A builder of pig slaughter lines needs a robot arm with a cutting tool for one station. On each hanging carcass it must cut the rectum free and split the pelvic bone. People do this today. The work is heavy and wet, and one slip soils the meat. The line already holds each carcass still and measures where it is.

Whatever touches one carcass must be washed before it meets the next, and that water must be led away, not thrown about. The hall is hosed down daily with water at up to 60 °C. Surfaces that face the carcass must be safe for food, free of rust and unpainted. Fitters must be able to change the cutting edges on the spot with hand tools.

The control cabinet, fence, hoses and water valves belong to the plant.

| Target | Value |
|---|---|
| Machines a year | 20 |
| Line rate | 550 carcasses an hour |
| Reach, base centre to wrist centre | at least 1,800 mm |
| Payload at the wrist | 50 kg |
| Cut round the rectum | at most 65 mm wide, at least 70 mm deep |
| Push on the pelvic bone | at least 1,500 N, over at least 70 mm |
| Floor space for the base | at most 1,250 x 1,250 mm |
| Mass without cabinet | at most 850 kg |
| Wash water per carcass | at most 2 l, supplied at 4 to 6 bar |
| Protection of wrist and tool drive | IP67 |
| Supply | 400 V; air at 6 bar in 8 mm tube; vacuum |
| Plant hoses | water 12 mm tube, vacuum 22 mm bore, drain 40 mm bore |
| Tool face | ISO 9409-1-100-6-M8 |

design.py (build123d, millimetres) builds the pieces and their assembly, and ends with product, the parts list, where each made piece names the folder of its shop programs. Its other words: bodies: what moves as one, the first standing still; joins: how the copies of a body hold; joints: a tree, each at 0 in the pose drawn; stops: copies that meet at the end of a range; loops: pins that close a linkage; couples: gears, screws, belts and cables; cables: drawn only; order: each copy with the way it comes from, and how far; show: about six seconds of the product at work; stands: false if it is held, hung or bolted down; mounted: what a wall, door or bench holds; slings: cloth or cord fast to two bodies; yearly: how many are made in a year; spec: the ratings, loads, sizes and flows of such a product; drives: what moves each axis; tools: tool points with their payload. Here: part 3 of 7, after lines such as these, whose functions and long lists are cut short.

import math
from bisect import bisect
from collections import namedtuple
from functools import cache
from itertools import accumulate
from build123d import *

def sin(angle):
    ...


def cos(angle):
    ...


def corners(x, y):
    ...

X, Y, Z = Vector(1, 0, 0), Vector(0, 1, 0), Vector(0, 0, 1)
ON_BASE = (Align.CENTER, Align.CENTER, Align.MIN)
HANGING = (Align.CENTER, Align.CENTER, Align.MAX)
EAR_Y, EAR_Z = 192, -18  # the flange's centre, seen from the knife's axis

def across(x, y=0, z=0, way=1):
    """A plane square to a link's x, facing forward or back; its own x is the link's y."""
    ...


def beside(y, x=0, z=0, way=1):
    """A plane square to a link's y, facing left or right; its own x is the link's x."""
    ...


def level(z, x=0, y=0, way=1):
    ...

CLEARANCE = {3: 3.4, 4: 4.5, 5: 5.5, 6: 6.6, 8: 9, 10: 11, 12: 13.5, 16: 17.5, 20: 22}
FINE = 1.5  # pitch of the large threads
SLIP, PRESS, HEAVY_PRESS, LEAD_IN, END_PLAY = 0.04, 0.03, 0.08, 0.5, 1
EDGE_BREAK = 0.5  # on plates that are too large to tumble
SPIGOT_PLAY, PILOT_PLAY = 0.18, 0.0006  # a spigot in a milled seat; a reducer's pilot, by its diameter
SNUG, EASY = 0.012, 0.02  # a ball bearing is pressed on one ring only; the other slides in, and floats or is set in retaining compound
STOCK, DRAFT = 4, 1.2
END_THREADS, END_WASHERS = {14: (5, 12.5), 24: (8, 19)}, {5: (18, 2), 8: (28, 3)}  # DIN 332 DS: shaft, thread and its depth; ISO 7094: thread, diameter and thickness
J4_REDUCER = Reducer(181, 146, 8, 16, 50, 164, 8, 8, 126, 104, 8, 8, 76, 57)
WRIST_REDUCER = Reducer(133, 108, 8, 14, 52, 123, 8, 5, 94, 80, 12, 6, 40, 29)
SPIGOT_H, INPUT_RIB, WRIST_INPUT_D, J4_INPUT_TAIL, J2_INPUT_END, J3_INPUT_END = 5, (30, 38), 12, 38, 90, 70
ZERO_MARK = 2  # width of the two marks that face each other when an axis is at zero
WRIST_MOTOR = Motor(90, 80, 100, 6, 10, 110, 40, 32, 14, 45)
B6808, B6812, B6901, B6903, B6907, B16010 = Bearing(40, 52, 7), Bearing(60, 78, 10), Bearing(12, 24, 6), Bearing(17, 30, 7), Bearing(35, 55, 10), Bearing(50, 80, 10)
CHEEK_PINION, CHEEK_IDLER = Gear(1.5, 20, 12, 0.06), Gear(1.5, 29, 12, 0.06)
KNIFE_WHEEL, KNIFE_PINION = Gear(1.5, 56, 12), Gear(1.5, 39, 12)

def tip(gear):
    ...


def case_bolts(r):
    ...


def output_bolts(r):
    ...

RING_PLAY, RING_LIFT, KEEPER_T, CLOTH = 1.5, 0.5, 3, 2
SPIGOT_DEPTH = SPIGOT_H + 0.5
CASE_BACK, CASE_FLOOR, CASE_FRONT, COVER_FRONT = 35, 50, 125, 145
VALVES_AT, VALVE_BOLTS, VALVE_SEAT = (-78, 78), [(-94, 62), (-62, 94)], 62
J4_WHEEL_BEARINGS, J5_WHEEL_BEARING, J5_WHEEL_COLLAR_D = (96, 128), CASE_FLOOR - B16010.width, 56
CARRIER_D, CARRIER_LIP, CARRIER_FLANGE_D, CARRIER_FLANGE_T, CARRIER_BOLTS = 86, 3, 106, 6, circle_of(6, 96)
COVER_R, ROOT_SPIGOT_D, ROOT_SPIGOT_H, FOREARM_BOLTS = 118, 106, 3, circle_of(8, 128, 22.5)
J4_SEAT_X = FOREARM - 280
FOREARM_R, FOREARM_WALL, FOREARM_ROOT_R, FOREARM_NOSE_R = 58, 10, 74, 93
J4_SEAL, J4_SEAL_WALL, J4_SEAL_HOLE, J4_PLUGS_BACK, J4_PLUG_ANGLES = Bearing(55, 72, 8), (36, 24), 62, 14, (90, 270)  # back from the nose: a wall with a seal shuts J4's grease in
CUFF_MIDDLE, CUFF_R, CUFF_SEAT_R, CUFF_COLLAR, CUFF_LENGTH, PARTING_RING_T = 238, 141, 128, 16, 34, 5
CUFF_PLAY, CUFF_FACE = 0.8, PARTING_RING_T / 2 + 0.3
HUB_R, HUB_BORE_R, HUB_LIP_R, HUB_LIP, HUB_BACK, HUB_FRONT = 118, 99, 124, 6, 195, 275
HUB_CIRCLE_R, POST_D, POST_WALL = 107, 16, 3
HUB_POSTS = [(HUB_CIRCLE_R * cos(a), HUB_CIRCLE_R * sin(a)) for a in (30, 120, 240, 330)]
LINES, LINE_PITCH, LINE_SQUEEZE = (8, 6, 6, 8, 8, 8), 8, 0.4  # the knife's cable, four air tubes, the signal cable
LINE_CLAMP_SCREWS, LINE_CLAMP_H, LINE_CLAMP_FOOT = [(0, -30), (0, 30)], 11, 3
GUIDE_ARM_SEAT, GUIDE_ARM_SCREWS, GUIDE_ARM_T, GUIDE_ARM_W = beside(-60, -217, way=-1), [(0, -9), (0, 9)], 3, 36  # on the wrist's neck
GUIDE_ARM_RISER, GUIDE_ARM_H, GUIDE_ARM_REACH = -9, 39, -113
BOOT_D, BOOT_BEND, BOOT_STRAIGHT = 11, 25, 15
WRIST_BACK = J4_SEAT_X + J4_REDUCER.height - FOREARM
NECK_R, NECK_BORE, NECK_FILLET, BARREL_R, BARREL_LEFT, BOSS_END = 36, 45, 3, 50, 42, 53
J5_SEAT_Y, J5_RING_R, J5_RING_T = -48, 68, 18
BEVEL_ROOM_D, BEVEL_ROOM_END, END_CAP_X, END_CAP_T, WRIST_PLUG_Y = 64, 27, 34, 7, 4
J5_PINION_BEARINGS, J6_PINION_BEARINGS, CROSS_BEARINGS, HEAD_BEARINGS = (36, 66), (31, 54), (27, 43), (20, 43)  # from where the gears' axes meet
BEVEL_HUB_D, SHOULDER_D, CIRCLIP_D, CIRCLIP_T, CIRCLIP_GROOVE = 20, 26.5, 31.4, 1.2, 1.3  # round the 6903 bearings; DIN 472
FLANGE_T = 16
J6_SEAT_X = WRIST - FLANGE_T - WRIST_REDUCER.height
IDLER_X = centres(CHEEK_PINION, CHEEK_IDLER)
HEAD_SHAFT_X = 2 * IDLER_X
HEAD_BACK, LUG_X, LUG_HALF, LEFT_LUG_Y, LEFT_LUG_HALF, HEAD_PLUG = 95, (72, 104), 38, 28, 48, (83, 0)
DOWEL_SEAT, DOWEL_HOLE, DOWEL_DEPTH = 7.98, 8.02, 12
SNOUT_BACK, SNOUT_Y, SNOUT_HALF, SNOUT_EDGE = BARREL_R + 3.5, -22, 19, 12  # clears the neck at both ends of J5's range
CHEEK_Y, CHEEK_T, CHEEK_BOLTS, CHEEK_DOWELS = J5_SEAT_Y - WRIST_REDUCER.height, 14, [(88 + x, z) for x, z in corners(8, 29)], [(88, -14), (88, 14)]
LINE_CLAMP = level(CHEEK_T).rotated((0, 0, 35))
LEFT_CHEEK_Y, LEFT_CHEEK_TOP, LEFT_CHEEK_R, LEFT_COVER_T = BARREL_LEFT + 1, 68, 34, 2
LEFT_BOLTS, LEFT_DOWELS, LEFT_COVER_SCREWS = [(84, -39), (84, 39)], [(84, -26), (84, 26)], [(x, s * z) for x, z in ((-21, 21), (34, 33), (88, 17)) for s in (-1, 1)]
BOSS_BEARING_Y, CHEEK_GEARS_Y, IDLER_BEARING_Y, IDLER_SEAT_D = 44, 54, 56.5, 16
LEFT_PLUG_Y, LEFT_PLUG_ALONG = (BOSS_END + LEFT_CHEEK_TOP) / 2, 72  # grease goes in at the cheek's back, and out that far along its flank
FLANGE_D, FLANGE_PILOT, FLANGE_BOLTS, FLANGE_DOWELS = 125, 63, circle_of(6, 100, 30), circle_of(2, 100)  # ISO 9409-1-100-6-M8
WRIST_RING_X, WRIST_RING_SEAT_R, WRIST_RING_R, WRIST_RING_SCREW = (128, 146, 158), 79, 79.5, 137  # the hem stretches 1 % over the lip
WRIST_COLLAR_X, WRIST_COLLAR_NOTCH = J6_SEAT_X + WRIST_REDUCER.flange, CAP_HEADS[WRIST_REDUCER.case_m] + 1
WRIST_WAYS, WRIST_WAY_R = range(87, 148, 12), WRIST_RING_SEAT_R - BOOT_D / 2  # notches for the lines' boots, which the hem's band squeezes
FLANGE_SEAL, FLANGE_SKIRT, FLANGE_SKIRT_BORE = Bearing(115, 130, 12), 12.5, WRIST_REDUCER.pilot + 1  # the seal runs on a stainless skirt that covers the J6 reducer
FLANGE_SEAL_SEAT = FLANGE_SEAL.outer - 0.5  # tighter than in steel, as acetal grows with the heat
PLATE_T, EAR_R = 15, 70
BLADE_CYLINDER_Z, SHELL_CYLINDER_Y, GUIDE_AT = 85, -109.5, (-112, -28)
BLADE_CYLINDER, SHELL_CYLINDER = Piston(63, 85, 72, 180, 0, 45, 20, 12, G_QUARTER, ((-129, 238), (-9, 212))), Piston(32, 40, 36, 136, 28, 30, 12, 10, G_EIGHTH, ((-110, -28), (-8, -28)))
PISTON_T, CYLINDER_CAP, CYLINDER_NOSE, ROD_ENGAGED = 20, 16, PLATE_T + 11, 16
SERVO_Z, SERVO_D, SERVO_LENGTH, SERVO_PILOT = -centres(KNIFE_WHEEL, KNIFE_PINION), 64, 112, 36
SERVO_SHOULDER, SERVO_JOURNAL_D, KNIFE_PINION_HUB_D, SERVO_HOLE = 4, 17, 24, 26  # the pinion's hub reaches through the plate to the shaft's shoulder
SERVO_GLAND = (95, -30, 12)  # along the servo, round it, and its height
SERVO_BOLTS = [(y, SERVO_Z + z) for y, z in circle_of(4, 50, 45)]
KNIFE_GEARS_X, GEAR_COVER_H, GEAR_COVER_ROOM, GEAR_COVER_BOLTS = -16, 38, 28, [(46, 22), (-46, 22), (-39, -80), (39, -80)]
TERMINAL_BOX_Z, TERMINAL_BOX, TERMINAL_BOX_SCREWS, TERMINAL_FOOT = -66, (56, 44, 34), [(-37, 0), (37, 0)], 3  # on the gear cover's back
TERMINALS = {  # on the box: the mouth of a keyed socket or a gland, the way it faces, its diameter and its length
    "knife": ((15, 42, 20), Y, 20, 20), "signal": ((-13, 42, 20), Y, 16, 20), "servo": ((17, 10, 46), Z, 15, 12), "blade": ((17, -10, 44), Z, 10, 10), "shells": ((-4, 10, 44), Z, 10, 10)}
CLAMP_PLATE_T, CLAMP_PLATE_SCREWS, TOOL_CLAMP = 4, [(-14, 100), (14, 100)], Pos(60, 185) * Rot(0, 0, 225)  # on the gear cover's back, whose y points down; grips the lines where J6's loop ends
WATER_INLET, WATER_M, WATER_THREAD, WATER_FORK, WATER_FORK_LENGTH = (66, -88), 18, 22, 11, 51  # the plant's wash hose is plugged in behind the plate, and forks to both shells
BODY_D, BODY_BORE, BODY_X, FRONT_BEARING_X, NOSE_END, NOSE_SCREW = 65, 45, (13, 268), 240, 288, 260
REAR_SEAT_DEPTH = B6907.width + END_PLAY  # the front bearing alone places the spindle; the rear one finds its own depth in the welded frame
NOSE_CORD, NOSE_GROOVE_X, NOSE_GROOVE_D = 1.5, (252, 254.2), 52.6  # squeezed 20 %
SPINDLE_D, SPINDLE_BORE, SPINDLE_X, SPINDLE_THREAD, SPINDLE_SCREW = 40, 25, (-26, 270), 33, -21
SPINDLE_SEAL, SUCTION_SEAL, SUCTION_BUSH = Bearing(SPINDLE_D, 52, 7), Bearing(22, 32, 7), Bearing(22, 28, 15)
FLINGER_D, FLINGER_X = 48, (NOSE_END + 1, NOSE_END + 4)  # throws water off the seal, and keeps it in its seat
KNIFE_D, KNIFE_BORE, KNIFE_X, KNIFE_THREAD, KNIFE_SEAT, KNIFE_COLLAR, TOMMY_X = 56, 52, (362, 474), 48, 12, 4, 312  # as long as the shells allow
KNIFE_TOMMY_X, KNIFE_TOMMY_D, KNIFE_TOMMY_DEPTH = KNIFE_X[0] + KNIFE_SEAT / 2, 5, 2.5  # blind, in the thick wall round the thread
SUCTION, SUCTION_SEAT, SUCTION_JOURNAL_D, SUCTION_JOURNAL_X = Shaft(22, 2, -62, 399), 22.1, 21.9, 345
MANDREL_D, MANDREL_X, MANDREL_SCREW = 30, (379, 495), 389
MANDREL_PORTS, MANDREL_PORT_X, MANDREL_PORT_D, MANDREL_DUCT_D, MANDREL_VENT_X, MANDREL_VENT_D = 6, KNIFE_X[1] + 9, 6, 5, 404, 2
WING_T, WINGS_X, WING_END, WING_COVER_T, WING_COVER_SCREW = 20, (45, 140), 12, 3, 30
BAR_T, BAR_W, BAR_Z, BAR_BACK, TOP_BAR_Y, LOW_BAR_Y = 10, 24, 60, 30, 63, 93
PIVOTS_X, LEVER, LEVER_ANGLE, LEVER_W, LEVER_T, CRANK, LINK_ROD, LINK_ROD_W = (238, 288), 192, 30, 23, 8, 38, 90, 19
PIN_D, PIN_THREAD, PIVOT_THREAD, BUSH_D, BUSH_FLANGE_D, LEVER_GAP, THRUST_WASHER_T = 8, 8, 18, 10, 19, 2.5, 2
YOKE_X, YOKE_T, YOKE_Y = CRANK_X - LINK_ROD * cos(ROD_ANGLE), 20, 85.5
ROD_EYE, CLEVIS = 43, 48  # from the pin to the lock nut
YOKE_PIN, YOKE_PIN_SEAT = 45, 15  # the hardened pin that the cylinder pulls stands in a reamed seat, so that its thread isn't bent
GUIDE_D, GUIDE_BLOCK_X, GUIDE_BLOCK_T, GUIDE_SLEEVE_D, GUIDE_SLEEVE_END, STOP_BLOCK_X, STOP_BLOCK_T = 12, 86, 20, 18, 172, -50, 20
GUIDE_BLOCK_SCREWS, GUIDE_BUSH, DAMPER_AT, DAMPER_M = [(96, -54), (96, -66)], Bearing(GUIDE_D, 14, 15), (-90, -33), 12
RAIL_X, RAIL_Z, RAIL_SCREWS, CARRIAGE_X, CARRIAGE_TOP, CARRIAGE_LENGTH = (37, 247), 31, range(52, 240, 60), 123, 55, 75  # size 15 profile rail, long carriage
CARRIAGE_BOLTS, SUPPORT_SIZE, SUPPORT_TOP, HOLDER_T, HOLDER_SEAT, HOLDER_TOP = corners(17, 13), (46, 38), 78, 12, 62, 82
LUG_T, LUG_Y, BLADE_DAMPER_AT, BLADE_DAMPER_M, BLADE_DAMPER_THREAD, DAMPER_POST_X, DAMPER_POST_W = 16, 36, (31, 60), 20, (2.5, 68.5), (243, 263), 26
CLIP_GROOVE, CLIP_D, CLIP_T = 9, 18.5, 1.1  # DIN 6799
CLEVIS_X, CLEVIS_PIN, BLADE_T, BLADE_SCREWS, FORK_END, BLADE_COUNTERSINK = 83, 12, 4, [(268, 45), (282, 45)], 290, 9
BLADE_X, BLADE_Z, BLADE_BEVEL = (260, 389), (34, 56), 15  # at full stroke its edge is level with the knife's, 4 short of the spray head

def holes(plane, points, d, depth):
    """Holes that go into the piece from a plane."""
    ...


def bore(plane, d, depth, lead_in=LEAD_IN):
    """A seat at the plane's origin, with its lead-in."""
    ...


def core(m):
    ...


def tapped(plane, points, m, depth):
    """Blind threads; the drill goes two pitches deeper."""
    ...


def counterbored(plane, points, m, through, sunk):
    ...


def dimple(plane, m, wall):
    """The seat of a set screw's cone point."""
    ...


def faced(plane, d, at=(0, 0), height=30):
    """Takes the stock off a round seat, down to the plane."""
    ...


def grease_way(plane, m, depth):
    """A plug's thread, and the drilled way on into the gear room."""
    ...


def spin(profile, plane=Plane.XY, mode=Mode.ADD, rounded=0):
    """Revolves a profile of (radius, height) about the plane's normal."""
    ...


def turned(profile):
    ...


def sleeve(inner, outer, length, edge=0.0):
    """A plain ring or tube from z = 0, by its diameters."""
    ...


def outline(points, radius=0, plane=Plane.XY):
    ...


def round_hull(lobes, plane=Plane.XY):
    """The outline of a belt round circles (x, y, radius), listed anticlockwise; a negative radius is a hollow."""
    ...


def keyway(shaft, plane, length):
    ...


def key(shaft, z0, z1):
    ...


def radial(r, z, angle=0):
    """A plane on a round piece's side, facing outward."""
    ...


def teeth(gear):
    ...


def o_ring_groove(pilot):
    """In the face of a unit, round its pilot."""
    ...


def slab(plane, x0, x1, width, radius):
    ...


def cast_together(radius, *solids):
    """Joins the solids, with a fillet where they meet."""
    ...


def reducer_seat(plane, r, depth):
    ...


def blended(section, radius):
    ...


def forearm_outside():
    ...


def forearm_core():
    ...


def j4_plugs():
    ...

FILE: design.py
def make_forearm():
    root, nose, spigot = level(0, way=-1), level(J4_SEAT_X - COVER_FRONT), (ROOT_SPIGOT_D - SPIGOT_PLAY) / 2
    with BuildPart() as part:
        add(forearm_outside())
        add(forearm_core(), mode=Mode.SUBTRACT)
        split(bisect_by=level(-ROOT_SPIGOT_H), keep=Keep.TOP)
        split(bisect_by=nose, keep=Keep.BOTTOM)
        spin([(spigot, 0), (spigot, LEAD_IN - ROOT_SPIGOT_H), (spigot - LEAD_IN, -ROOT_SPIGOT_H), (FOREARM_NOSE_R, -ROOT_SPIGOT_H), (FOREARM_NOSE_R, 0)], mode=Mode.SUBTRACT)
        tapped(root, FOREARM_BOLTS, 10, 23)
        reducer_seat(nose, J4_REDUCER, 21)
        holes(nose, case_bolts(J4_REDUCER), core(J4_REDUCER.case_m), 36)
        holes(nose, [(0, 0)], J4_SEAL_HOLE, J4_SEAL_WALL[0])
        bore(nose.offset(-J4_SEAL_WALL[1]), J4_SEAL.outer, J4_SEAL.width)
        for plane in j4_plugs():
            grease_way(plane, 12, 30)
    return part.part


# ======== Forearm ring


def make_ring_hub():
    length = HUB_FRONT - HUB_BACK
    with BuildPart() as part:
        spin([(HUB_BORE_R, 0), (HUB_LIP_R, 0), (HUB_LIP_R, HUB_LIP), (HUB_R, HUB_LIP), (HUB_R, length - 1), (HUB_R - 1, length), (HUB_BORE_R, length)])
        holes(level(length), HUB_POSTS, CLEARANCE[8], length)
    return part.part


def make_hub_keeper():
    with BuildPart() as part:
        add(sleeve(2 * HUB_BORE_R, 2 * HUB_LIP_R, KEEPER_T))
        holes(level(KEEPER_T), HUB_POSTS, CLEARANCE[8], KEEPER_T)
    return part.part


def make_hub_post():
    return sleeve(POST_D - 2 * POST_WALL, POST_D, HUB_BACK - COVER_FRONT)


def make_cuff():
    r = HUB_R + CUFF_PLAY
    return turned([(r, 0), (CUFF_R - 1, 0), (CUFF_R, 1), (CUFF_R, CUFF_COLLAR - 2), (CUFF_R - 2, CUFF_COLLAR), (CUFF_SEAT_R, CUFF_COLLAR), (CUFF_SEAT_R, CUFF_LENGTH), (r, CUFF_LENGTH)])


def make_parting_ring():
    return sleeve(2 * (HUB_R + CUFF_PLAY), 2 * CUFF_R, PARTING_RING_T)


# ======== Wrist. Its three gear rooms, in the case, the left cheek and the head, are shut and packed with grease.


def wrist_neck():
    r = J4_REDUCER.output / 2
    return Plane.YZ.location * blended([(r, WRIST_BACK - STOCK), (r, WRIST_BACK + 20), (NECK_R, WRIST_BACK + 34), (NECK_R, 0)], 6)


def wrist_barrel():
    """Lies across the neck, with the J5 reducer's ring at its right end."""
    ring = J5_SEAT_Y + J5_RING_T
    return beside(0).location * blended([(J5_RING_R, J5_SEAT_Y - STOCK), (J5_RING_R, ring), (BARREL_R, ring + 4), (BARREL_R, BOSS_END + STOCK)], 4)


def neck_core():
    r, x0, x1 = NECK_BORE / 2, WRIST_BACK - 40, J5_RING_R + 30
    with BuildPart() as part:
        spin([(0, x0), (r, x0), (r, x1), (0, x1)], across(0))
    return part.part


def barrel_core():
    r, y0, y1 = BEVEL_ROOM_D / 2 - STOCK, J5_SEAT_Y - 40, BEVEL_ROOM_END - STOCK
    with BuildPart() as part:
        spin([(0, y0), (r, y0), (r, y1), (0, y1)], beside(0))
    return part.part


def make_wrist_case():
    back, seat, boss = across(WRIST_BACK, way=-1), beside(J5_SEAT_Y, way=-1), beside(BOSS_END)
    r, journal = WRIST_REDUCER, (B6808.bore - EASY) / 2
    with BuildPart() as part:
        add(cast_together(NECK_FILLET, wrist_neck(), wrist_barrel()))
        add([neck_core(), barrel_core()], mode=Mode.SUBTRACT)
        for face in (back, seat, boss):
            faced(face, 2 * J5_RING_R + 2)
        bore(back, J4_REDUCER.spigot, SPIGOT_DEPTH)
        tapped(back, output_bolts(J4_REDUCER), J4_REDUCER.m, 18)
        holes(across(J5_RING_R), [(0, 0)], B6808.outer + EASY, J5_RING_R + J5_PINION_BEARINGS[1] + B6808.width)
        bore(seat, r.pilot, r.sunk + 0.5)
        holes(seat, [(0, 0)], BEVEL_ROOM_D, BEVEL_ROOM_END - J5_SEAT_Y)
        tapped(seat, case_bolts(r), r.case_m, 12)
        spin([(journal, BARREL_LEFT), (BARREL_R + 1, BARREL_LEFT), (BARREL_R + 1, BOSS_END), (journal - LEAD_IN, BOSS_END), (journal, BOSS_END - LEAD_IN)], beside(0), Mode.SUBTRACT)
        bore(boss, B6903.outer + EASY, BOSS_END - BEVEL_ROOM_END)
        holes(beside(CROSS_BEARINGS[1] + B6903.width + CIRCLIP_GROOVE), [(0, 0)], CIRCLIP_D, CIRCLIP_GROOVE)
        for way in (1, -1):
            holes(level(way * BARREL_R, 0, WRIST_PLUG_Y, way), [(0, 0)], 12, BARREL_R - BEVEL_ROOM_D / 2 + 1)  # grease in and out
        extrude(slab(GUIDE_ARM_SEAT, -GUIDE_ARM_W / 2, GUIDE_ARM_W / 2, 2 * GUIDE_ARM_W, 0), STOCK, mode=Mode.SUBTRACT)
        tapped(GUIDE_ARM_SEAT, GUIDE_ARM_SCREWS, 5, 11)
    return part.part


def make_cheek_plate():
    """Joins the J5 reducer's output to the head."""
    r, outside, corner = WRIST_REDUCER, level(CHEEK_T), LUG_X[1] - CHEEK_BOLTS[0][0] + 1
    with BuildPart() as part:
        extrude(round_hull([(0, 0, r.output / 2 + 1), (*CHEEK_BOLTS[3], corner), (*CHEEK_BOLTS[0], corner)]), CHEEK_T)
        bore(level(0, way=-1), r.spigot, SPIGOT_DEPTH)
        counterbored(outside, output_bolts(r), r.m, CHEEK_T, 7)
        counterbored(outside, CHEEK_BOLTS, 8, CHEEK_T, 8)
        holes(outside, CHEEK_DOWELS, DOWEL_HOLE, CHEEK_T)
        holes(LINE_CLAMP, LINE_CLAMP_SCREWS, 4, CHEEK_T)
    return part.part


def lane(k):
    """Where a line lies across its clamps."""
    return LINE_PITCH * ((len(LINES) - 1) / 2 - k)


def line_bridge(window):
    half = LINE_CLAMP_SCREWS[1][1]
    extrude(slab(Plane.XY, -6, 6, 2 * half + 10, 2), LINE_CLAMP_FOOT)
    extrude(slab(Plane.XY, -6, 6, 2 * half - 8.4, 0), LINE_CLAMP_H)
    extrude(slab(Plane.XY, -6, 6, len(LINES) * LINE_PITCH, 0), window, mode=Mode.SUBTRACT)
    holes(level(LINE_CLAMP_FOOT), LINE_CLAMP_SCREWS, CLEARANCE[4], LINE_CLAMP_FOOT)


def make_line_clamp():
    """Each line has a groove that is smaller than it, and is squeezed against the clamp's seat."""
    with BuildPart() as part:
        line_bridge(max(LINES) / 2)
        for k, d in enumerate(LINES):
            holes(across(6), [(lane(k), (d - LINE_SQUEEZE) / 2)], d - LINE_SQUEEZE, 12)
    return part.part


def make_line_guide():
    """The lines slide through it."""
    with BuildPart() as part:
        line_bridge(max(LINES) + 0.5)
        fillet([e for e in part.edges().filter_by(Axis.Y) if abs(e.center().Z - max(LINES) - 0.5) < 0.01], 2)
    return part.part


def guide_arm_plan(stretch=0):
    """Seen from outside; stretch: what its two bends and its riser add to the flat."""
    half, x = LINE_CLAMP_SCREWS[1][1] + 6, GUIDE_ARM_REACH - stretch
    edge = [(-GUIDE_ARM_RISER, GUIDE_ARM_W / 2), (x + 25, GUIDE_ARM_W / 2), (x + 7, half), (x - 7, half)]
    return outline(edge + [(a, -b) for a, b in edge[::-1]], 3)

def make_guide_arm():
    """Turns with J4, and carries the lines back over its reducer to their coil."""
    t, x, h, end = GUIDE_ARM_T, GUIDE_ARM_RISER, GUIDE_ARM_H, GUIDE_ARM_REACH - 8
    with BuildPart() as part:
        with BuildSketch(Plane.XZ) as section:
            add(outline([(1 - x, 0), (1 - x, t), (x, t), (x, h), (end, h), (end, h - t), (x - t, h - t), (x - t, 0)]))
            for radius, bends in ((t, [(x, t), (x - t, h - t)]), (2 * t, [(x, h), (x - t, 0)])):
                fillet([v for v in section.vertices() if (round(v.X), round(v.Y)) in bends], radius)
        extrude(amount=2 * GUIDE_ARM_W, both=True)
        extrude(guide_arm_plan(), h, mode=Mode.INTERSECT)
        holes(level(t), GUIDE_ARM_SCREWS, CLEARANCE[5], t)
        holes(level(h, GUIDE_ARM_REACH), LINE_CLAMP_SCREWS, 4, t)
    return part.part


def make_line_boot(d):
    """A slit rubber elbow that grips its line and leads it out of the wrist ring, toward x. It is 0.2 larger than its notch."""
    with BuildPart() as part:
        with BuildSketch(level(BOOT_STRAIGHT)) as section:
            Circle(BOOT_D / 2 + 0.1)
            Circle(d / 2, mode=Mode.SUBTRACT)
        revolve(section.sketch, Axis((BOOT_BEND, 0, BOOT_STRAIGHT), Y), 90)
        extrude(section.sketch, -BOOT_STRAIGHT)
    return part.part


def lug_outline():
    """Seen along the head's axis: it is deeper on the left, beside the neck."""
    half = [(CHEEK_Y, LUG_HALF), (LEFT_LUG_Y - LEFT_LUG_HALF + LUG_HALF, LUG_HALF), (LEFT_LUG_Y, LEFT_LUG_HALF), (LEFT_CHEEK_Y, LEFT_LUG_HALF)]
    with BuildSketch(across(LUG_X[0])) as sketch:
        add(outline(half + [(y, -z) for y, z in half[::-1]]))
        fillet([v for v in sketch.vertices() if CHEEK_Y + 1 < v.X < LEFT_CHEEK_Y - 1], 11)
    return sketch.sketch


def make_wrist_head():
    """One piece between both cheeks. The second J6 bevel pair meets where its two bores cross."""
    r, seat, right, left = WRIST_REDUCER, across(J6_SEAT_X), beside(CHEEK_Y, way=-1), beside(LEFT_CHEEK_Y)
    with BuildPart() as part:
        extrude(outline([(SNOUT_Y, -SNOUT_HALF), (LEFT_CHEEK_Y, -SNOUT_HALF), (LEFT_CHEEK_Y, SNOUT_HALF), (SNOUT_Y, SNOUT_HALF)], plane=across(SNOUT_BACK)), LUG_X[0] - SNOUT_BACK)
        fillet(part.edges().filter_by(Axis.Y).group_by(Axis.X)[0], SNOUT_EDGE)
        extrude(lug_outline(), HEAD_BACK - LUG_X[0])
        with BuildSketch(across(HEAD_BACK)) as rim:
            Rectangle(-CHEEK_Y, 2 * LUG_HALF, align=(Align.MAX, Align.CENTER))
            Circle(r.outer / 2)
            fillet([v for v in rim.vertices() if CHEEK_Y + 1 < v.X < 0], 11)
        extrude(amount=LUG_X[1] - HEAD_BACK)
        spin([(0, HEAD_BACK), (r.outer / 2, HEAD_BACK), (r.outer / 2, J6_SEAT_X), (0, J6_SEAT_X)], across(0))
        bore(seat, r.pilot, r.sunk + 0.5)
        bore(seat.offset(-r.sunk - 0.5), B6903.outer + EASY, J6_SEAT_X - r.sunk - 0.5 - HEAD_SHAFT_X)
        tapped(seat, case_bolts(r), r.case_m, J6_SEAT_X - HEAD_BACK)
        bore(beside(LEFT_CHEEK_Y, HEAD_SHAFT_X), B6903.outer + EASY, LEFT_CHEEK_Y)
        for face, bolts, dowels in ((right, CHEEK_BOLTS, CHEEK_DOWELS), (left, LEFT_BOLTS, LEFT_DOWELS)):
            tapped(face, bolts, 8, 16)
            holes(face, dowels, DOWEL_SEAT, DOWEL_DEPTH)
        for way in (1, -1):
            grease_way(level(way * LUG_HALF, *HEAD_PLUG, way), 12, LUG_HALF)
    return part.part


def left_cheek_outline(plane):
    return round_hull([(0, 0, LEFT_CHEEK_R), *((x, z, HEAD_BACK - x - 0.5) for x, z in LEFT_BOLTS)], plane)


def cheek_room(plane):
    return round_hull([(0, 0, tip(CHEEK_IDLER) + 1.5), (IDLER_X, 0, tip(CHEEK_IDLER) + 1.6), (HEAD_SHAFT_X, 0, tip(CHEEK_PINION) + 2), (IDLER_X, 0, tip(CHEEK_IDLER) + 1.6)], plane)


def left_plugs():
    (x, z), r = LEFT_BOLTS[1], HEAD_BACK - LEFT_BOLTS[1][0] - 0.5
    flank = math.degrees(math.atan2(z, x) + math.acos((LEFT_CHEEK_R - r) / math.hypot(x, z)))
    return [radial(LEFT_CHEEK_R, LEFT_PLUG_Y, 180), Plane(radial(LEFT_CHEEK_R, LEFT_PLUG_Y, flank).location * Pos(0, LEFT_PLUG_ALONG))]


def make_left_cheek():
    """Carries the head on the case's boss, and houses the three gears that take J6 past J5. Its z is the head's y."""
    sole, floor, top, h = level(LEFT_CHEEK_Y, way=-1), level(BOSS_END), level(LEFT_CHEEK_TOP), LEFT_CHEEK_TOP - LEFT_CHEEK_Y
    with BuildPart() as part:
        extrude(left_cheek_outline(level(LEFT_CHEEK_Y)), h)
        extrude(cheek_room(floor), h, mode=Mode.SUBTRACT)
        bore(sole, B6808.outer - SNUG, BOSS_BEARING_Y + B6808.width - LEFT_CHEEK_Y)
        bore(level(LEFT_CHEEK_Y, HEAD_SHAFT_X, way=-1), B6903.outer + EASY, B6903.width)
        for x, d in ((0, B6808.outer - 5), (IDLER_X, IDLER_SEAT_D), (HEAD_SHAFT_X, SHOULDER_D)):
            holes(floor, [(x, 0)], d, h)
        counterbored(top, LEFT_BOLTS, 8, h, h - 11)
        holes(sole, LEFT_DOWELS, DOWEL_HOLE, DOWEL_DEPTH)
        tapped(top, LEFT_COVER_SCREWS, 4, 8)
        for plane, depth in zip(left_plugs(), (12, 32)):
            grease_way(plane, 8, depth)
    return part.part


def make_cheek_cover():
    with BuildPart() as part:
        extrude(left_cheek_outline(Plane.XY), LEFT_COVER_T)
        holes(level(LEFT_COVER_T), LEFT_COVER_SCREWS, CLEARANCE[4], LEFT_COVER_T)
    return part.part


def make_cheek_pinion():
    g = CHEEK_PINION
    with BuildPart() as part:
        teeth(g)
        bore(level(0, way=-1), WRIST_INPUT_D + EASY, g.width)
        keyway(WRIST_INPUT_D, level(g.width), g.width)
    return part.part


def make_cheek_idler():
    g = CHEEK_IDLER
    with BuildPart() as part:
        teeth(g)
        bore(level(0, way=-1), B6903.outer - SNUG, IDLER_BEARING_Y + B6903.width - CHEEK_GEARS_Y)
        holes(level(g.width), [(0, 0)], SHOULDER_D, g.width)
    return part.part


def make_idler_axle():
    seat, collar, journal, end = (IDLER_SEAT_D + PRESS) / 2, BEVEL_HUB_D / 2, (B6903.bore - EASY) / 2, IDLER_BEARING_Y + B6903.width
    return turned([(0, LEFT_CHEEK_Y), (seat - LEAD_IN, LEFT_CHEEK_Y), (seat, LEFT_CHEEK_Y + LEAD_IN), (seat, BOSS_END), (collar, BOSS_END), (collar, IDLER_BEARING_Y), (journal, IDLER_BEARING_Y),
                   (journal, end - LEAD_IN), (journal - LEAD_IN, end), (0, end)])


def bearing_spacer(b, inside, bearings):
    return sleeve(inside, b.outer - 0.1, bearings[1] - bearings[0] - b.width)


def make_long_spacer():
    return bearing_spacer(B6903, SHOULDER_D, HEAD_BEARINGS)


def make_short_spacer():
    return bearing_spacer(B6903, SHOULDER_D, CROSS_BEARINGS)


def make_neck_spacer():
    return bearing_spacer(B6808, B6808.outer - 5, J5_PINION_BEARINGS)


def make_wheel_spacer():
    return bearing_spacer(B6812, B6812.outer - 2 * CARRIER_LIP, J4_WHEEL_BEARINGS)


def make_tool_flange():
    r, face, inside, track = WRIST_REDUCER, level(FLANGE_T), FLANGE_SKIRT_BORE / 2, FLANGE_SEAL.bore / 2
    with BuildPart() as part:
        spin([(0, 0), (inside, 0), (inside, -FLANGE_SKIRT), (track - 0.5, -FLANGE_SKIRT), (track, 1 - FLANGE_SKIRT), (track, 0), (FLANGE_D / 2 - 1, 0), (FLANGE_D / 2, 1),
              (FLANGE_D / 2, FLANGE_T - 1), (FLANGE_D / 2 - 1, FLANGE_T), (0, FLANGE_T)])
        bore(level(0, way=-1), r.spigot, SPIGOT_DEPTH)
        bore(face, FLANGE_PILOT, 6)
        counterbored(face, output_bolts(r), r.m, FLANGE_T, 9)
        holes(face, FLANGE_BOLTS, 8, FLANGE_T)
        holes(face, FLANGE_DOWELS, 8, FLANGE_T)
        holes(radial(FLANGE_D / 2, 4), [(0, 0)], ZERO_MARK, 2)  # J6 is at zero when it faces the wrist ring's
    return part.part


def collar_notches():
    """Open to the collar's rim, so that the ring can grow and shrink along them."""
    r = WRIST_REDUCER
    length = (r.outer - r.case_circle) / 2
    with BuildSketch(level(WRIST_COLLAR_X)) as sketch:
        with PolarLocations((r.case_circle + length) / 2, r.case_count, 180 / r.case_count):
            SlotCenterToCenter(length, WRIST_COLLAR_NOTCH)
    return sketch.sketch


def make_wrist_ring():
    x0, x1, x2 = WRIST_RING_X
    inside, collar = WRIST_REDUCER.pilot / 2 + 0.1, WRIST_REDUCER.outer / 2
    with BuildPart() as part:
        spin([(inside, WRIST_COLLAR_X + LEAD_IN), (inside + LEAD_IN, WRIST_COLLAR_X), (collar, WRIST_COLLAR_X), (collar, x0),
              (WRIST_RING_SEAT_R, x0), (WRIST_RING_SEAT_R, x1), (WRIST_RING_R, x1), (WRIST_RING_R, x2 - 1), (WRIST_RING_R - 1, x2), (inside, x2)])
        extrude(collar_notches(), x0 - WRIST_COLLAR_X, mode=Mode.SUBTRACT)
        with BuildSketch(level(x0)):
            for angle in WRIST_WAYS:
                with Locations(Rot(0, 0, angle) * Pos(WRIST_WAY_R + 10, 0)):
                    SlotCenterToCenter(20, BOOT_D)
        extrude(amount=x2 - x0, mode=Mode.SUBTRACT)
        bore(level(x2), FLANGE_SEAL_SEAT, FLANGE_SEAL.width)
        for angle in (0, 180):
            holes(radial(WRIST_RING_SEAT_R, WRIST_RING_SCREW, angle), [(0, 0)], 5, WRIST_RING_SEAT_R - inside + 1)
        holes(level(x2), [(FLANGE_SEAL.outer / 2 + 7, 0)], ZERO_MARK, 2)
    return part.part


def make_valve_island():
    with BuildPart() as part:
        extrude(slab(Plane.XY, -22, 22, 44, 4), 6)
        extrude(slab(Plane.XY, -20, 20, 20, 2), 80)
        holes(level(6), [(y - VALVES_AT[0], VALVES_AT[1] - z) for y, z in VALVE_BOLTS], CLEARANCE[5], 6)
    return part.part


# ======== Tool: frame and knife


def make_mounting_plate():
    front, back = level(PLATE_T), level(0, way=-1)
    with BuildPart() as part:
        extrude(round_hull([(EAR_Y, EAR_Z, EAR_R), (0, BLADE_CYLINDER_Z, BLADE_CYLINDER.outer / 2), (-84, 68, -40), (SHELL_CYLINDER_Y, 0, 20), (GUIDE_AT[0] - 4, GUIDE_AT[1] - 4, -12), (DAMPER_AT[0] + 1, DAMPER_AT[1] - 2, 12),
                            (*GEAR_COVER_BOLTS[2], 12), (0, SERVO_Z, 42)]), PLATE_T)
        chamfer(part.edges().filter_by(Plane.XY), EDGE_BREAK)
        counterbored(level(PLATE_T, EAR_Y, EAR_Z), FLANGE_BOLTS, 8, PLATE_T, 8.5)
        chamfer(part.edges(Select.LAST).group_by(Axis.Z)[-1], EDGE_BREAK)
        holes(level(PLATE_T, EAR_Y, EAR_Z), FLANGE_DOWELS, 8.02, PLATE_T)
        holes(front, [(0, 0)], BODY_D + 0.1, PLATE_T - BODY_X[0])
        holes(front, [(0, 0)], BODY_BORE + 3, PLATE_T)
        bore(back, B6907.outer + EASY, REAR_SEAT_DEPTH)
        bore(level(PLATE_T, 0, SERVO_Z), SERVO_PILOT, 3)
        for points, d in (([(0, SERVO_Z)], SERVO_HOLE), (SERVO_BOLTS, CLEARANCE[5]), (GEAR_COVER_BOLTS, 5), ([(0, BLADE_CYLINDER_Z)], BLADE_CYLINDER.nose + 0.2),
                          ([(SHELL_CYLINDER_Y, 0)], SHELL_CYLINDER.nose + 0.2), ([WATER_INLET], WATER_M + 0.5)):
            holes(front, points, d, PLATE_T)
    return part.part


def make_body():
    """The spindle's housing; the rail lies on the flat along its top."""
    x0, x1 = BODY_X
    with BuildPart() as part:
        spin([(BODY_BORE / 2, x0), (BODY_D / 2, x0), (BODY_D / 2, x1), (BODY_BORE / 2, x1)], across(0))
        bore(across(x1), B6907.outer, x1 - FRONT_BEARING_X)
        extrude(slab(level(RAIL_Z), RAIL_X[0] - 6, x1, 30, 0), 3, mode=Mode.SUBTRACT)
        holes(level(RAIL_Z), [(x, 0) for x in RAIL_SCREWS], 4, RAIL_Z - BODY_BORE / 2 + 1)
        for way in (1, -1):
            holes(beside(way * BODY_D / 2, NOSE_SCREW, way=way), [(0, 0)], 5, 7)
    return part.part


WING_EDGE = [(TOP_BAR_Y, BAR_Z - WING_END), (LOW_BAR_Y, WING_END - BAR_Z)]
WING_SLANT = math.degrees(math.atan2(LOW_BAR_Y - TOP_BAR_Y, 2 * (BAR_Z - WING_END)))
WING_FACE = Plane((0, (TOP_BAR_Y + LOW_BAR_Y) / 2, 0), x_dir=X, z_dir=(0, cos(WING_SLANT), sin(WING_SLANT)))


def make_wing():
    """Welded to the body; carries one top bar and one low bar."""
    top, low = BAR_Z + WING_END, -BAR_Z - WING_END
    with BuildPart() as part:
        with BuildSketch(across(-WING_T / 2)):
            add(outline([(20, 16), (45, top), (TOP_BAR_Y, top), *WING_EDGE, (LOW_BAR_Y, low), (70, low), (22, -14)]))
            Circle(BODY_D / 2, mode=Mode.SUBTRACT)
        extrude(amount=WING_T)
        tapped(beside(TOP_BAR_Y, 0, BAR_Z), [(0, 0)], 8, 13)
        tapped(beside(LOW_BAR_Y, 0, -BAR_Z), [(0, 0)], 8, 13)
        tapped(WING_FACE, [(0, WING_COVER_SCREW), (0, -WING_COVER_SCREW)], 5, 10)
    return part.part


def make_damper_post():
    """Welded to the body, beside the rail."""
    (y, z), half, (x0, x1) = BLADE_DAMPER_AT, DAMPER_POST_W / 2, DAMPER_POST_X
    with BuildPart() as part:
        with BuildSketch(across(x0)) as section:
            add(outline([(y - half, 12), (y - 2, 12), (y + half, z - half), (y + half, z + half), (y - half, z + half)]))
            fillet(section.vertices().group_by(Axis.Y)[-1], 8)
            Circle(BODY_D / 2, mode=Mode.SUBTRACT)
        extrude(amount=x1 - x0)
        holes(across(x1), [BLADE_DAMPER_AT], BLADE_DAMPER_M, x1 - x0)
    return part.part


def wing_cover_screws():
    return corners((WINGS_X[1] - WINGS_X[0]) / 2, WING_COVER_SCREW)


def make_wing_cover():
    half = (WINGS_X[1] - WINGS_X[0] + WING_T) / 2
    with BuildPart() as part:
        extrude(slab(Plane.XY, -half, half, 88, 3), WING_COVER_T)
        holes(level(WING_COVER_T), wing_cover_screws(), CLEARANCE[5], WING_COVER_T)
    return part.part


def side_bar(extra):
    """Flat, with z = 0 on its middle plane so that it serves on either side."""
    with BuildPart() as part:
        extrude(round_hull([(BAR_BACK + BAR_W / 2, 0, BAR_W / 2), (PIVOTS_X[1], 0, BAR_W / 2)]), BAR_T / 2, both=True)
        for points, d in (([(x, 0) for x in WINGS_X], CLEARANCE[8]), ([(x, 0) for x in PIVOTS_X], 6), (extra, 5)):
            if points:
                holes(level(BAR_T / 2), points, d, BAR_T)
    return part.part


def make_top_bar():
    return side_bar([])


def make_low_bar():
    return side_bar([(x, z + BAR_Z) for x, z in GUIDE_BLOCK_SCREWS])


def make_spindle():
    (x0, x1), seat, r, thread = SPINDLE_X, (B6907.bore + SNUG) / 2, SPINDLE_D / 2, SPINDLE_THREAD / 2
    front = FRONT_BEARING_X + B6907.width - 0.5
    with BuildPart() as part:
        spin([(SPINDLE_BORE / 2, x0), (seat - 0.5, x0), (seat, x0 + 0.5), (seat, B6907.width), (r, B6907.width), (r, FRONT_BEARING_X), (seat, FRONT_BEARING_X), (seat, front), (thread - 1.1, front),
              (thread - 1.1, front + 4), (thread, front + 4), (thread, x1 - 1), (thread - 1, x1), (SPINDLE_BORE / 2, x1)])
        dimple(radial(seat, SPINDLE_SCREW), 5, seat - SPINDLE_BORE / 2)
    return part.part


def make_knife_wheel():
    g, hub, collar = KNIFE_WHEEL, SPINDLE_X[0] - KNIFE_GEARS_X, -KNIFE_GEARS_X
    with BuildPart() as part:
        teeth(g)
        spin([(0, hub), (25, hub), (25, 0), (20.5, 0), (20.5, collar), (0, collar)])
        bore(level(collar), B6907.bore + SLIP, collar - hub)
        holes(radial(25, SPINDLE_SCREW - KNIFE_GEARS_X), [(0, 0)], 5, 10)
    return part.part


def make_knife_pinion():
    """Comes off by its end screw, and so frees the servo's screws."""
    g, length = KNIFE_PINION, PLATE_T - SERVO_SHOULDER - KNIFE_GEARS_X
    with BuildPart() as part:
        teeth(g)
        Cylinder(KNIFE_PINION_HUB_D / 2, length, align=ON_BASE)
        bore(level(length), WRIST_MOTOR.shaft + EASY, length)
        keyway(WRIST_MOTOR.shaft, level(length), length)
    return part.part


def make_gear_cover():
    """Also holds the suction tube, which stands still inside the spindle."""
    a, b, c, d = ((*p, 7) for p in GEAR_COVER_BOLTS)
    with BuildPart() as part:
        extrude(round_hull([a, (0, 0, tip(KNIFE_WHEEL) + 5), b, c, (0, SERVO_Z, tip(KNIFE_PINION) + 7), d]), -GEAR_COVER_H)
        with BuildSketch():
            Circle(tip(KNIFE_WHEEL) + 1.5)
            with Locations((0, SERVO_Z)):
                Circle(tip(KNIFE_PINION) + 2)
        extrude(amount=-GEAR_COVER_ROOM, mode=Mode.SUBTRACT)
        bore(level(-GEAR_COVER_ROOM), SUCTION_SEAT, GEAR_COVER_H)
        holes(Plane.XY, GEAR_COVER_BOLTS, CLEARANCE[5], GEAR_COVER_H)
        tapped(level(-GEAR_COVER_H, 0, TERMINAL_BOX_Z, -1), TERMINAL_BOX_SCREWS, 5, 10)
        tapped(level(-GEAR_COVER_H, way=-1), CLAMP_PLATE_SCREWS, 5, 7.2)
    return part.part


def make_clamp_plate():
    ends = [tuple((TOOL_CLAMP * Pos(*p)).position)[:2] for p in LINE_CLAMP_SCREWS]
    with BuildPart() as part:
        extrude(round_hull([(*p, 7) for p in (*CLAMP_PLATE_SCREWS, *ends[::-1])]), CLAMP_PLATE_T)
        holes(level(CLAMP_PLATE_T), CLAMP_PLATE_SCREWS, CLEARANCE[5], CLAMP_PLATE_T)
        holes(level(CLAMP_PLATE_T), ends, 4, CLAMP_PLATE_T)
    return part.part


def make_nose_cap():
    x0, x1, r = FRONT_BEARING_X + B6907.width, BODY_X[1], (B6907.outer - 0.1) / 2
    with BuildPart() as part:
        groove = zip((r, NOSE_GROOVE_D / 2, NOSE_GROOVE_D / 2, r), sorted(2 * NOSE_GROOVE_X))
        spin([(23, x0), (r - 0.5, x0), (r, x0 + 0.5), *groove, (r, x1), (BODY_D / 2, x1), (BODY_D / 2, NOSE_END - 3), (BODY_D / 2 - 3, NOSE_END), (23, NOSE_END)])
        bore(level(NOSE_END), SPINDLE_SEAL.outer - 0.2, SPINDLE_SEAL.width)  # tighter than in steel, as acetal grows with the heat
    return part.part


def make_knife_holder():
    """A lip seal in its face keeps the knife's cup from the bush and the gears behind it."""
    x0, collar, end = FRONT_BEARING_X + B6907.width, KNIFE_X[0], KNIFE_X[0] + KNIFE_SEAT
    r, thread, inside = SPINDLE_D / 2, KNIFE_THREAD / 2, SPINDLE_BORE / 2
    with BuildPart() as part:
        spin([(inside, x0), (r - 1, x0), (r, x0 + 2), *zip((r, FLINGER_D / 2, FLINGER_D / 2, r), sorted(2 * FLINGER_X)), (r, collar - KNIFE_COLLAR), (KNIFE_D / 2, collar - KNIFE_COLLAR), (KNIFE_D / 2, collar),
              (thread - 1.1, collar), (thread - 1.1, collar + 3), (thread, collar + 3), (thread, end - 1), (thread - 1, end), (inside, end)])
        holes(level(x0, way=-1), [(0, 0)], SPINDLE_THREAD, SPINDLE_X[1] - x0 + 1)
        holes(level(x0, way=-1), [(0, 0)], SPINDLE_THREAD - FINE, SPINDLE_X[1] - x0 + 5)
        bore(level(end), SUCTION_SEAL.outer, SUCTION_SEAL.width, 1)
        bore(level(end - SUCTION_SEAL.width), SUCTION_BUSH.outer, SUCTION_BUSH.width)
        holes(radial(r, TOMMY_X, 90), [(0, 0)], 8, 4)
    return part.part


def make_knife():
    """A tube, bevelled outside to its edge. Cutting screws it tighter; a hook spanner takes it off."""
    (x0, x1), r, inside = KNIFE_X, KNIFE_D / 2, KNIFE_BORE / 2
    with BuildPart() as part:
        spin([(KNIFE_THREAD / 2, x0), (r, x0), (r, x1 - 7), (inside + 0.1, x1), (inside, x1), (inside, x0 + KNIFE_SEAT), (KNIFE_THREAD / 2, x0 + KNIFE_SEAT)])
        for angle in (0, 180):
            holes(radial(r, KNIFE_TOMMY_X, angle), [(0, 0)], KNIFE_TOMMY_D, KNIFE_TOMMY_DEPTH)
    return part.part


def make_suction_tube():
    """Welded into the gear cover; its tail takes the plant's vacuum hose, and its nose is ground for the bush and the seal."""
    inside, r, journal, step, end = SUCTION.d / 2 - SUCTION.wall, SUCTION.d / 2, SUCTION_JOURNAL_D / 2, SUCTION_JOURNAL_X - SUCTION.start, SUCTION.end - SUCTION.start
    return turned([(inside, 0), (r, 0), (r, step), (journal, step), (journal, end), (inside, end)])


def make_mandrel():
    """Enters the bung and holds it by suction: all its ports lead the knife's edge. A small vent lets the air out of the knife's cup as the cut fills it."""
    (x0, x1), r = MANDREL_X, MANDREL_D / 2
    with BuildPart() as part:
        spin([(0, x0), (r, x0), (r, x1), (0, x1)])
        fillet(part.edges().sort_by(Axis.Z)[-1], r - 3)
        bore(level(x0, way=-1), SUCTION_JOURNAL_D + SLIP, SUCTION.end - x0)
        holes(level(x0, way=-1), [(0, 0)], SUCTION.d - 2 * SUCTION.wall, MANDREL_PORT_X + MANDREL_PORT_D / 2 + 0.5 - x0)
        holes(level(x1), [(0, 0)], MANDREL_DUCT_D, x1 - MANDREL_PORT_X)
        for k in range(MANDREL_PORTS):
            holes(radial(r, MANDREL_PORT_X, 360 * k / MANDREL_PORTS), [(0, 0)], MANDREL_PORT_D, r - 5)
        holes(radial(r, MANDREL_VENT_X, 270), [(0, 0)], MANDREL_VENT_D, r - 5)
        holes(radial(r, MANDREL_SCREW), [(0, 0)], 4, 6)
    return part.part


def make_servo():
    inside = SERVO_JOURNAL_D / 2 + 0.03
    with BuildPart() as part:
        spin([(inside, -2.5), ((SERVO_PILOT - SLIP) / 2, -2.5), ((SERVO_PILOT - SLIP) / 2, 0), (SERVO_D / 2, 0), (SERVO_D / 2, SERVO_LENGTH - 3), (SERVO_D / 2 - 3, SERVO_LENGTH), (0, SERVO_LENGTH),
              (0, SERVO_LENGTH - 25), (inside, SERVO_LENGTH - 25)])
        with Locations(radial(SERVO_D / 2 - 2, *SERVO_GLAND[:2]).location):
            Cylinder(8, SERVO_GLAND[2] + 2, align=ON_BASE)
        o_ring_groove(SERVO_PILOT - SLIP)
        holes(level(SERVO_LENGTH - 35), [(0, 0)], 33, SERVO_LENGTH - 55)
        holes(level(0, way=-1), [(y, z - SERVO_Z) for y, z in SERVO_BOLTS], 5, 12)
    return part.part


SERVO_SHAFT_END = KNIFE_GEARS_X - PLATE_T + END_PLAY / 2


def make_servo_rotor():
    end, r, journal = SERVO_SHAFT_END, WRIST_MOTOR.shaft / 2, SERVO_JOURNAL_D / 2
    with BuildPart() as part:
        spin([(0, end), (r - LEAD_IN, end), (r, end + LEAD_IN), (r, -SERVO_SHOULDER), (journal, -SERVO_SHOULDER), (journal, 20.05), (16, 20.05), (16, SERVO_LENGTH - 35.05), (journal, SERVO_LENGTH - 35.05),
              (journal, SERVO_LENGTH - 26), (0, SERVO_LENGTH - 26)])
        key(WRIST_MOTOR.shaft, end + 2, -SERVO_SHOULDER - 2)
        holes(level(end, way=-1), [(0, 0)], *END_THREADS[WRIST_MOTOR.shaft])
    return part.part


def make_terminal_box():
    """The leads of the knife servo and the reed switches end in it; the arm's two cables are plugged into its lower side."""
    (length, width, h), foot = TERMINAL_BOX, TERMINAL_BOX_SCREWS[1][0] + 6
    with BuildPart() as part:
        extrude(slab(Plane.XY, -foot, foot, 16, 4), TERMINAL_FOOT)
        extrude(slab(Plane.XY, -length / 2, length / 2, width, 2), h)
        for mouth, way, d, reach in TERMINALS.values():
            with Locations(Plane(mouth, z_dir=way).location):
                Cylinder(d / 2, reach, align=HANGING)
        holes(level(TERMINAL_FOOT), TERMINAL_BOX_SCREWS, CLEARANCE[5], TERMINAL_FOOT)
    return part.part


# ======== Tool: cylinders and blade


def ports(c):
    """The rear port and the front port."""
    return [radial(c.outer / 2, z, angle) for z, angle in c.ports]


def make_cylinder(c):
    """A stainless round cylinder that is held by its threaded nose; the rod points to +z."""
    r, nose, back = c.outer / 2, c.nose / 2, -c.length
    with BuildPart() as part:
        spin([(0, back), (r - 2, back), (r, back + 2), (r, -1), (r - 1, 0), (nose, 0), (nose, CYLINDER_NOSE), (0, CYLINDER_NOSE)])
        if c.tail:
            spin([(0, back - c.tail), (r - 6, back - c.tail), (r - 3, back - c.tail + 3), (r - 3, back), (0, back)])
            holes(radial(r, back - c.tail + 11), [(0, 0)], 10, c.outer)
            spin([(r + 1, back + 3), (r - 0.8, back + 4.5), (r + 1, back + 6)], mode=Mode.SUBTRACT)  # the seam of the end cap
        holes(level(-CYLINDER_CAP), [(0, 0)], c.bore, c.stroke + PISTON_T)
        holes(level(CYLINDER_NOSE), [(0, 0)], c.rod + 0.1, CYLINDER_NOSE + CYLINDER_CAP + 1)
        for port in ports(c):
            holes(port, [(0, 0)], c.port.d, 8)
    return part.part


def rod_shoulder(c, seat):
    """The rod's thread has room for a lock nut behind the seat of its clevis or eye, and for setting it."""
    return seat - c.thread / 2 - END_PLAY


def make_piston(c, back, seat):
    r, rod, shoulder, end = c.bore / 2 - 0.05, c.rod / 2, rod_shoulder(c, seat), seat + ROD_ENGAGED
    return turned([(0, back), (r, back), (r, back + PISTON_T), (rod, back + PISTON_T), (rod, shoulder), (c.thread / 2, shoulder), (c.thread / 2, end), (0, end)])


def make_push_in_fitting(port):
    """A one-way flow control: air goes in freely, and comes out past a needle that is set and locked for the cylinder's speed. Its body swivels on its thread."""
    r, tube = port.d / 2, port.tube / 2 + 0.1
    with BuildPart() as part:
        spin([(tube - 1.1, -7), (r, -7), (r, 0), (r + 1.5, 0), (r + 1.5, 16), (tube + 2, 17), (tube + 2, 20), (tube, 20), (tube, 8), (tube - 1.1, 8)])
        spin([(0, 0), (4, 0), (4, 5), (1.5, 5), (1.5, 7), (3.5, 7), (3.5, 10), (0, 10)], radial(r, 8, 180))  # the needle
    return part.part


def make_water_fork():
    """A push-in Y; it screws on to the union, and takes the place of its lock nut."""
    length, outlets, socket = WATER_FORK_LENGTH, [(-WATER_FORK, 0), (WATER_FORK, 0)], WATER_THREAD - PLATE_T + 1
    with BuildPart() as part:
        Cylinder(12, socket + 3, align=ON_BASE)
        with BuildSketch(level(socket + 3)):
            SlotCenterToCenter(2 * WATER_FORK, 19)
        extrude(amount=length - socket - 3)
        with BuildSketch(level(17)):
            SlotCenterToCenter(2 * WATER_FORK, 9)
        extrude(amount=length - 35, mode=Mode.SUBTRACT)
        holes(level(length), outlets, 12.2, 18)
        holes(level(0, way=-1), [(0, 0)], WATER_M, socket)
        holes(level(17), [(0, 0)], 9, 17)
    return part.part


def make_clevis():
    """DIN 71752 G 12 x 24, about its pin."""
    with BuildPart() as part:
        with Locations((0, 0, -30)):
            Box(24, 24, 44, align=ON_BASE)
            Cylinder(10, CLEVIS - 30, align=HANGING)
        chamfer(part.edges().filter_by(Axis.Y).group_by(Axis.Z)[-1], 7)
        with Locations((0, 0, -24)):
            Box(24, HOLDER_T + 0.2, 44, align=ON_BASE, mode=Mode.SUBTRACT)
        holes(beside(12), [(0, 0)], CLEVIS_PIN, 24)
        holes(level(-CLEVIS, way=-1), [(0, 0)], BLADE_CYLINDER.thread, CLEVIS - 24)
    return part.part


def make_clevis_pin():
    r, groove, clip = (CLEVIS_PIN - SLIP) / 2, CLIP_GROOVE / 2, -12.05 - CLIP_T
    return turned([(0, -16), (r - 1, -16), (r, -15), (r, clip - 0.05), (groove, clip - 0.05), (groove, -12.05), (r, -12.05), (r, 12), (8, 12), (8, 15), (0, 15)])


def make_rod_eye():
    """ISO 12240-4 series E, 10 on M10, about its pin; its ball is drawn as one with it."""
    with BuildPart() as part:
        with Locations(beside(0).location):
            Cylinder(14.5, 9)
        spin([(0, -ROD_EYE), (8, -ROD_EYE), (8, 8 - ROD_EYE), (5.7, -22), (5.7, -10), (0, -10)])
        holes(beside(6), [(0, 0)], BUSH_D, 12)
        holes(level(-ROD_EYE, way=-1), [(0, 0)], 10, 17)
    return part.part


def make_rail():
    with BuildPart() as part:
        extrude(outline([(-7.5, 0), (7.5, 0), (7.5, 8), (5.5, 10), (7.5, 12), (7.5, 15), (-7.5, 15), (-7.5, 12), (-5.5, 10), (-7.5, 8)], plane=across(RAIL_X[0])), RAIL_X[1] - RAIL_X[0])
        counterbored(level(15), [(x, 0) for x in RAIL_SCREWS], 4, 15, 5)
    return part.part


def make_carriage():
    h = CARRIAGE_TOP - RAIL_Z
    with BuildPart() as part:
        with Locations((0, 0, 4.5)):
            Box(CARRIAGE_LENGTH, 34, h - 4.5, align=ON_BASE)
        extrude(outline([(-7.55, 0), (7.55, 0), (7.55, 8), (5.55, 10), (7.55, 12), (7.55, 15.05), (-7.55, 15.05), (-7.55, 12), (-5.55, 10), (-7.55, 8)], plane=across(0)), CARRIAGE_LENGTH, both=True, mode=Mode.SUBTRACT)
        holes(level(h), CARRIAGE_BOLTS, 4, 8)
    return part.part

def make_blade_support():
    h, (length, width), lug = SUPPORT_TOP - CARRIAGE_TOP, SUPPORT_SIZE, LUG_T - SUPPORT_SIZE[0] / 2
    with BuildPart() as part:
        with BuildSketch() as plan:
            add(outline([(-length / 2, -width / 2), (length / 2, -width / 2), (length / 2, width / 2), (lug, width / 2), (lug, LUG_Y), (-length / 2, LUG_Y)]))
            fillet(plan.vertices().sort_by_distance((lug, width / 2))[0], 6.5)
            fillet([v for v in plan.vertices() if abs(v.X) > length / 2 - 0.1 or v.Y > LUG_Y - 0.1], 2)
        extrude(amount=h)
        extrude(slab(level(HOLDER_SEAT - CARRIAGE_TOP), -length, length, HOLDER_T + 0.1, 0), h, mode=Mode.SUBTRACT)
        counterbored(level(h), CARRIAGE_BOLTS, 4, h, h - 10)
    return part.part


def make_blade_holder():
    """A cranked bar from the clevis over the carriage and down past the rail, forked for the blade. Drawn flat: its y is the tool's z."""
    (low, high), heel = BLADE_Z, BLADE_X[0]
    with BuildPart() as part:
        with BuildSketch():
            add(outline([(CLEVIS_X, BLADE_CYLINDER_Z - 10), (104, HOLDER_SEAT), (165, HOLDER_SEAT), (RAIL_X[1] + 3, RAIL_Z + 17), (heel - 7, low), (FORK_END, low), (FORK_END, high), (heel + 1, high),
                         (180, HOLDER_TOP), (120, HOLDER_TOP), (CLEVIS_X, BLADE_CYLINDER_Z + 10)], 4))
            with Locations((CLEVIS_X, BLADE_CYLINDER_Z)):
                Circle(12)
        extrude(amount=HOLDER_T / 2, both=True)
        extrude(outline([(heel, 0), (BLADE_X[1], 0), (BLADE_X[1], 70), (heel, 70)]), BLADE_T / 2 + 0.03, both=True, mode=Mode.SUBTRACT)
        holes(level(HOLDER_T / 2), [(CLEVIS_X, BLADE_CYLINDER_Z)], CLEVIS_PIN + 0.1, HOLDER_T)
        holes(level(HOLDER_T / 2), BLADE_SCREWS, 4, HOLDER_T)
        for x, z in BLADE_SCREWS:
            bore(level(-HOLDER_T / 2, x, z, -1), CLEARANCE[4], HOLDER_T / 2, (BLADE_COUNTERSINK - CLEARANCE[4]) / 2)
    return part.part


def make_blade():
    """Splits the pelvis. Its edge is square to the stroke and ground on both faces; its back bears on the root of the holder's fork."""
    (x0, x1), (z0, z1), half, land = BLADE_X, BLADE_Z, BLADE_T / 2, 0.05
    heel = x1 - (half - land) / math.tan(math.radians(BLADE_BEVEL))
    with BuildPart() as part:
        extrude(outline([(x0, -half), (heel, -half), (x1, -land), (x1, land), (heel, half), (x0, half)], plane=beside(z1, way=-1)), z1 - z0)
        holes(level(half), BLADE_SCREWS, CLEARANCE[4], BLADE_T)
    return part.part


# ======== Tool: the linkage that opens the shells


def link(length, width, tapped_at=None):
    with BuildPart() as part:
        extrude(round_hull([(0, 0, width / 2), (length, 0, width / 2)]), LEVER_T / 2, both=True)
        holes(level(LEVER_T / 2), [(0, 0), (length, 0)], BUSH_D, LEVER_T)
        if tapped_at:
            holes(level(LEVER_T / 2), [(tapped_at, 0)], 6, LEVER_T)
    return part.part


def make_rear_lever():
    return link(LEVER, LEVER_W)


def make_front_lever():
    return link(LEVER, LEVER_W, CRANK)


def make_connecting_rod():
    return link(LINK_ROD, LINK_ROD_W)


def make_bush(b):
    """Its bore closes by the interference when it is pressed in."""
    return sleeve(b.bore + SLIP + HEAVY_PRESS, b.outer + HEAVY_PRESS, b.width)


def make_flanged_bush():
    """Its flange stands on the lever's face, at z = 0."""
    r, s, flange = (PIN_D + SLIP + HEAVY_PRESS) / 2, (BUSH_D + HEAVY_PRESS) / 2, BUSH_FLANGE_D / 2
    return turned([(r, -LEVER_T), (s, -LEVER_T), (s, 0), (flange, 0), (flange, 1.4), (r, 1.4)])


def make_thrust_washer():
    return sleeve(PIN_D + 0.2, 16, THRUST_WASHER_T)


def make_yoke():
    """The shell cylinder pulls it; it passes under the body to the connecting rods of both sides."""
    y, z = GUIDE_AT
    with BuildPart() as part:
        with BuildSketch(across(-YOKE_T / 2)):
            add(outline([(YOKE_Y, 10), (-YOKE_Y, 10), (-YOKE_Y, z + 9), (y - 10, z + 9), (y - 10, z - 9), (-60, z - 9), (-30, -56), (30, -56), (YOKE_Y, -16)], 3))
            Circle(BODY_D / 2 + 4, mode=Mode.SUBTRACT)
            Rectangle(BODY_D + 8, 12, align=(Align.CENTER, Align.MIN), mode=Mode.SUBTRACT)
        extrude(amount=YOKE_T)
        counterbored(across(YOKE_T / 2), [GUIDE_AT], 6, YOKE_T, 6.5)
        holes(beside(-YOKE_Y, way=-1), [(0, 0)], PIN_D, YOKE_PIN_SEAT)
        for way, y in ((1, YOKE_Y), (-1, YOKE_PIN_SEAT - YOKE_Y)):
            tapped(beside(y, way=way), [(0, 0)], 6, 12)
    return part.part


def guide_rod_length():
    return round(YOKE_X - YOKE_T / 2 - STOP_BLOCK_X - STOP_BLOCK_T, 1)


def make_guide_rod():
    with BuildPart() as part:
        Cylinder(GUIDE_D / 2, guide_rod_length(), align=ON_BASE)
        tapped(level(guide_rod_length()), [(0, 0)], 6, 15)
        tapped(level(0, way=-1), [(0, 0)], 6, 15)
    return part.part


def make_guide_block():
    y, z = GUIDE_AT
    bar, top = -LOW_BAR_Y - BAR_T, BAR_W / 2 - BAR_Z
    with BuildPart() as part:
        extrude(outline([(bar, -BAR_Z - BAR_W / 2), (bar, top), (bar + 5, top), (bar + 5, z + 14), (y - 14, z + 14), (y - 14, top), (bar - 10, top - 1), (bar - 10, -BAR_Z - BAR_W / 2)], plane=across(GUIDE_BLOCK_X)),
                GUIDE_BLOCK_T)
        bore(across(GUIDE_BLOCK_X + GUIDE_BLOCK_T, y, z), GUIDE_SLEEVE_D, GUIDE_BLOCK_T)
        holes(beside(bar - 10, way=-1), GUIDE_BLOCK_SCREWS, CLEARANCE[5], 10)
    return part.part
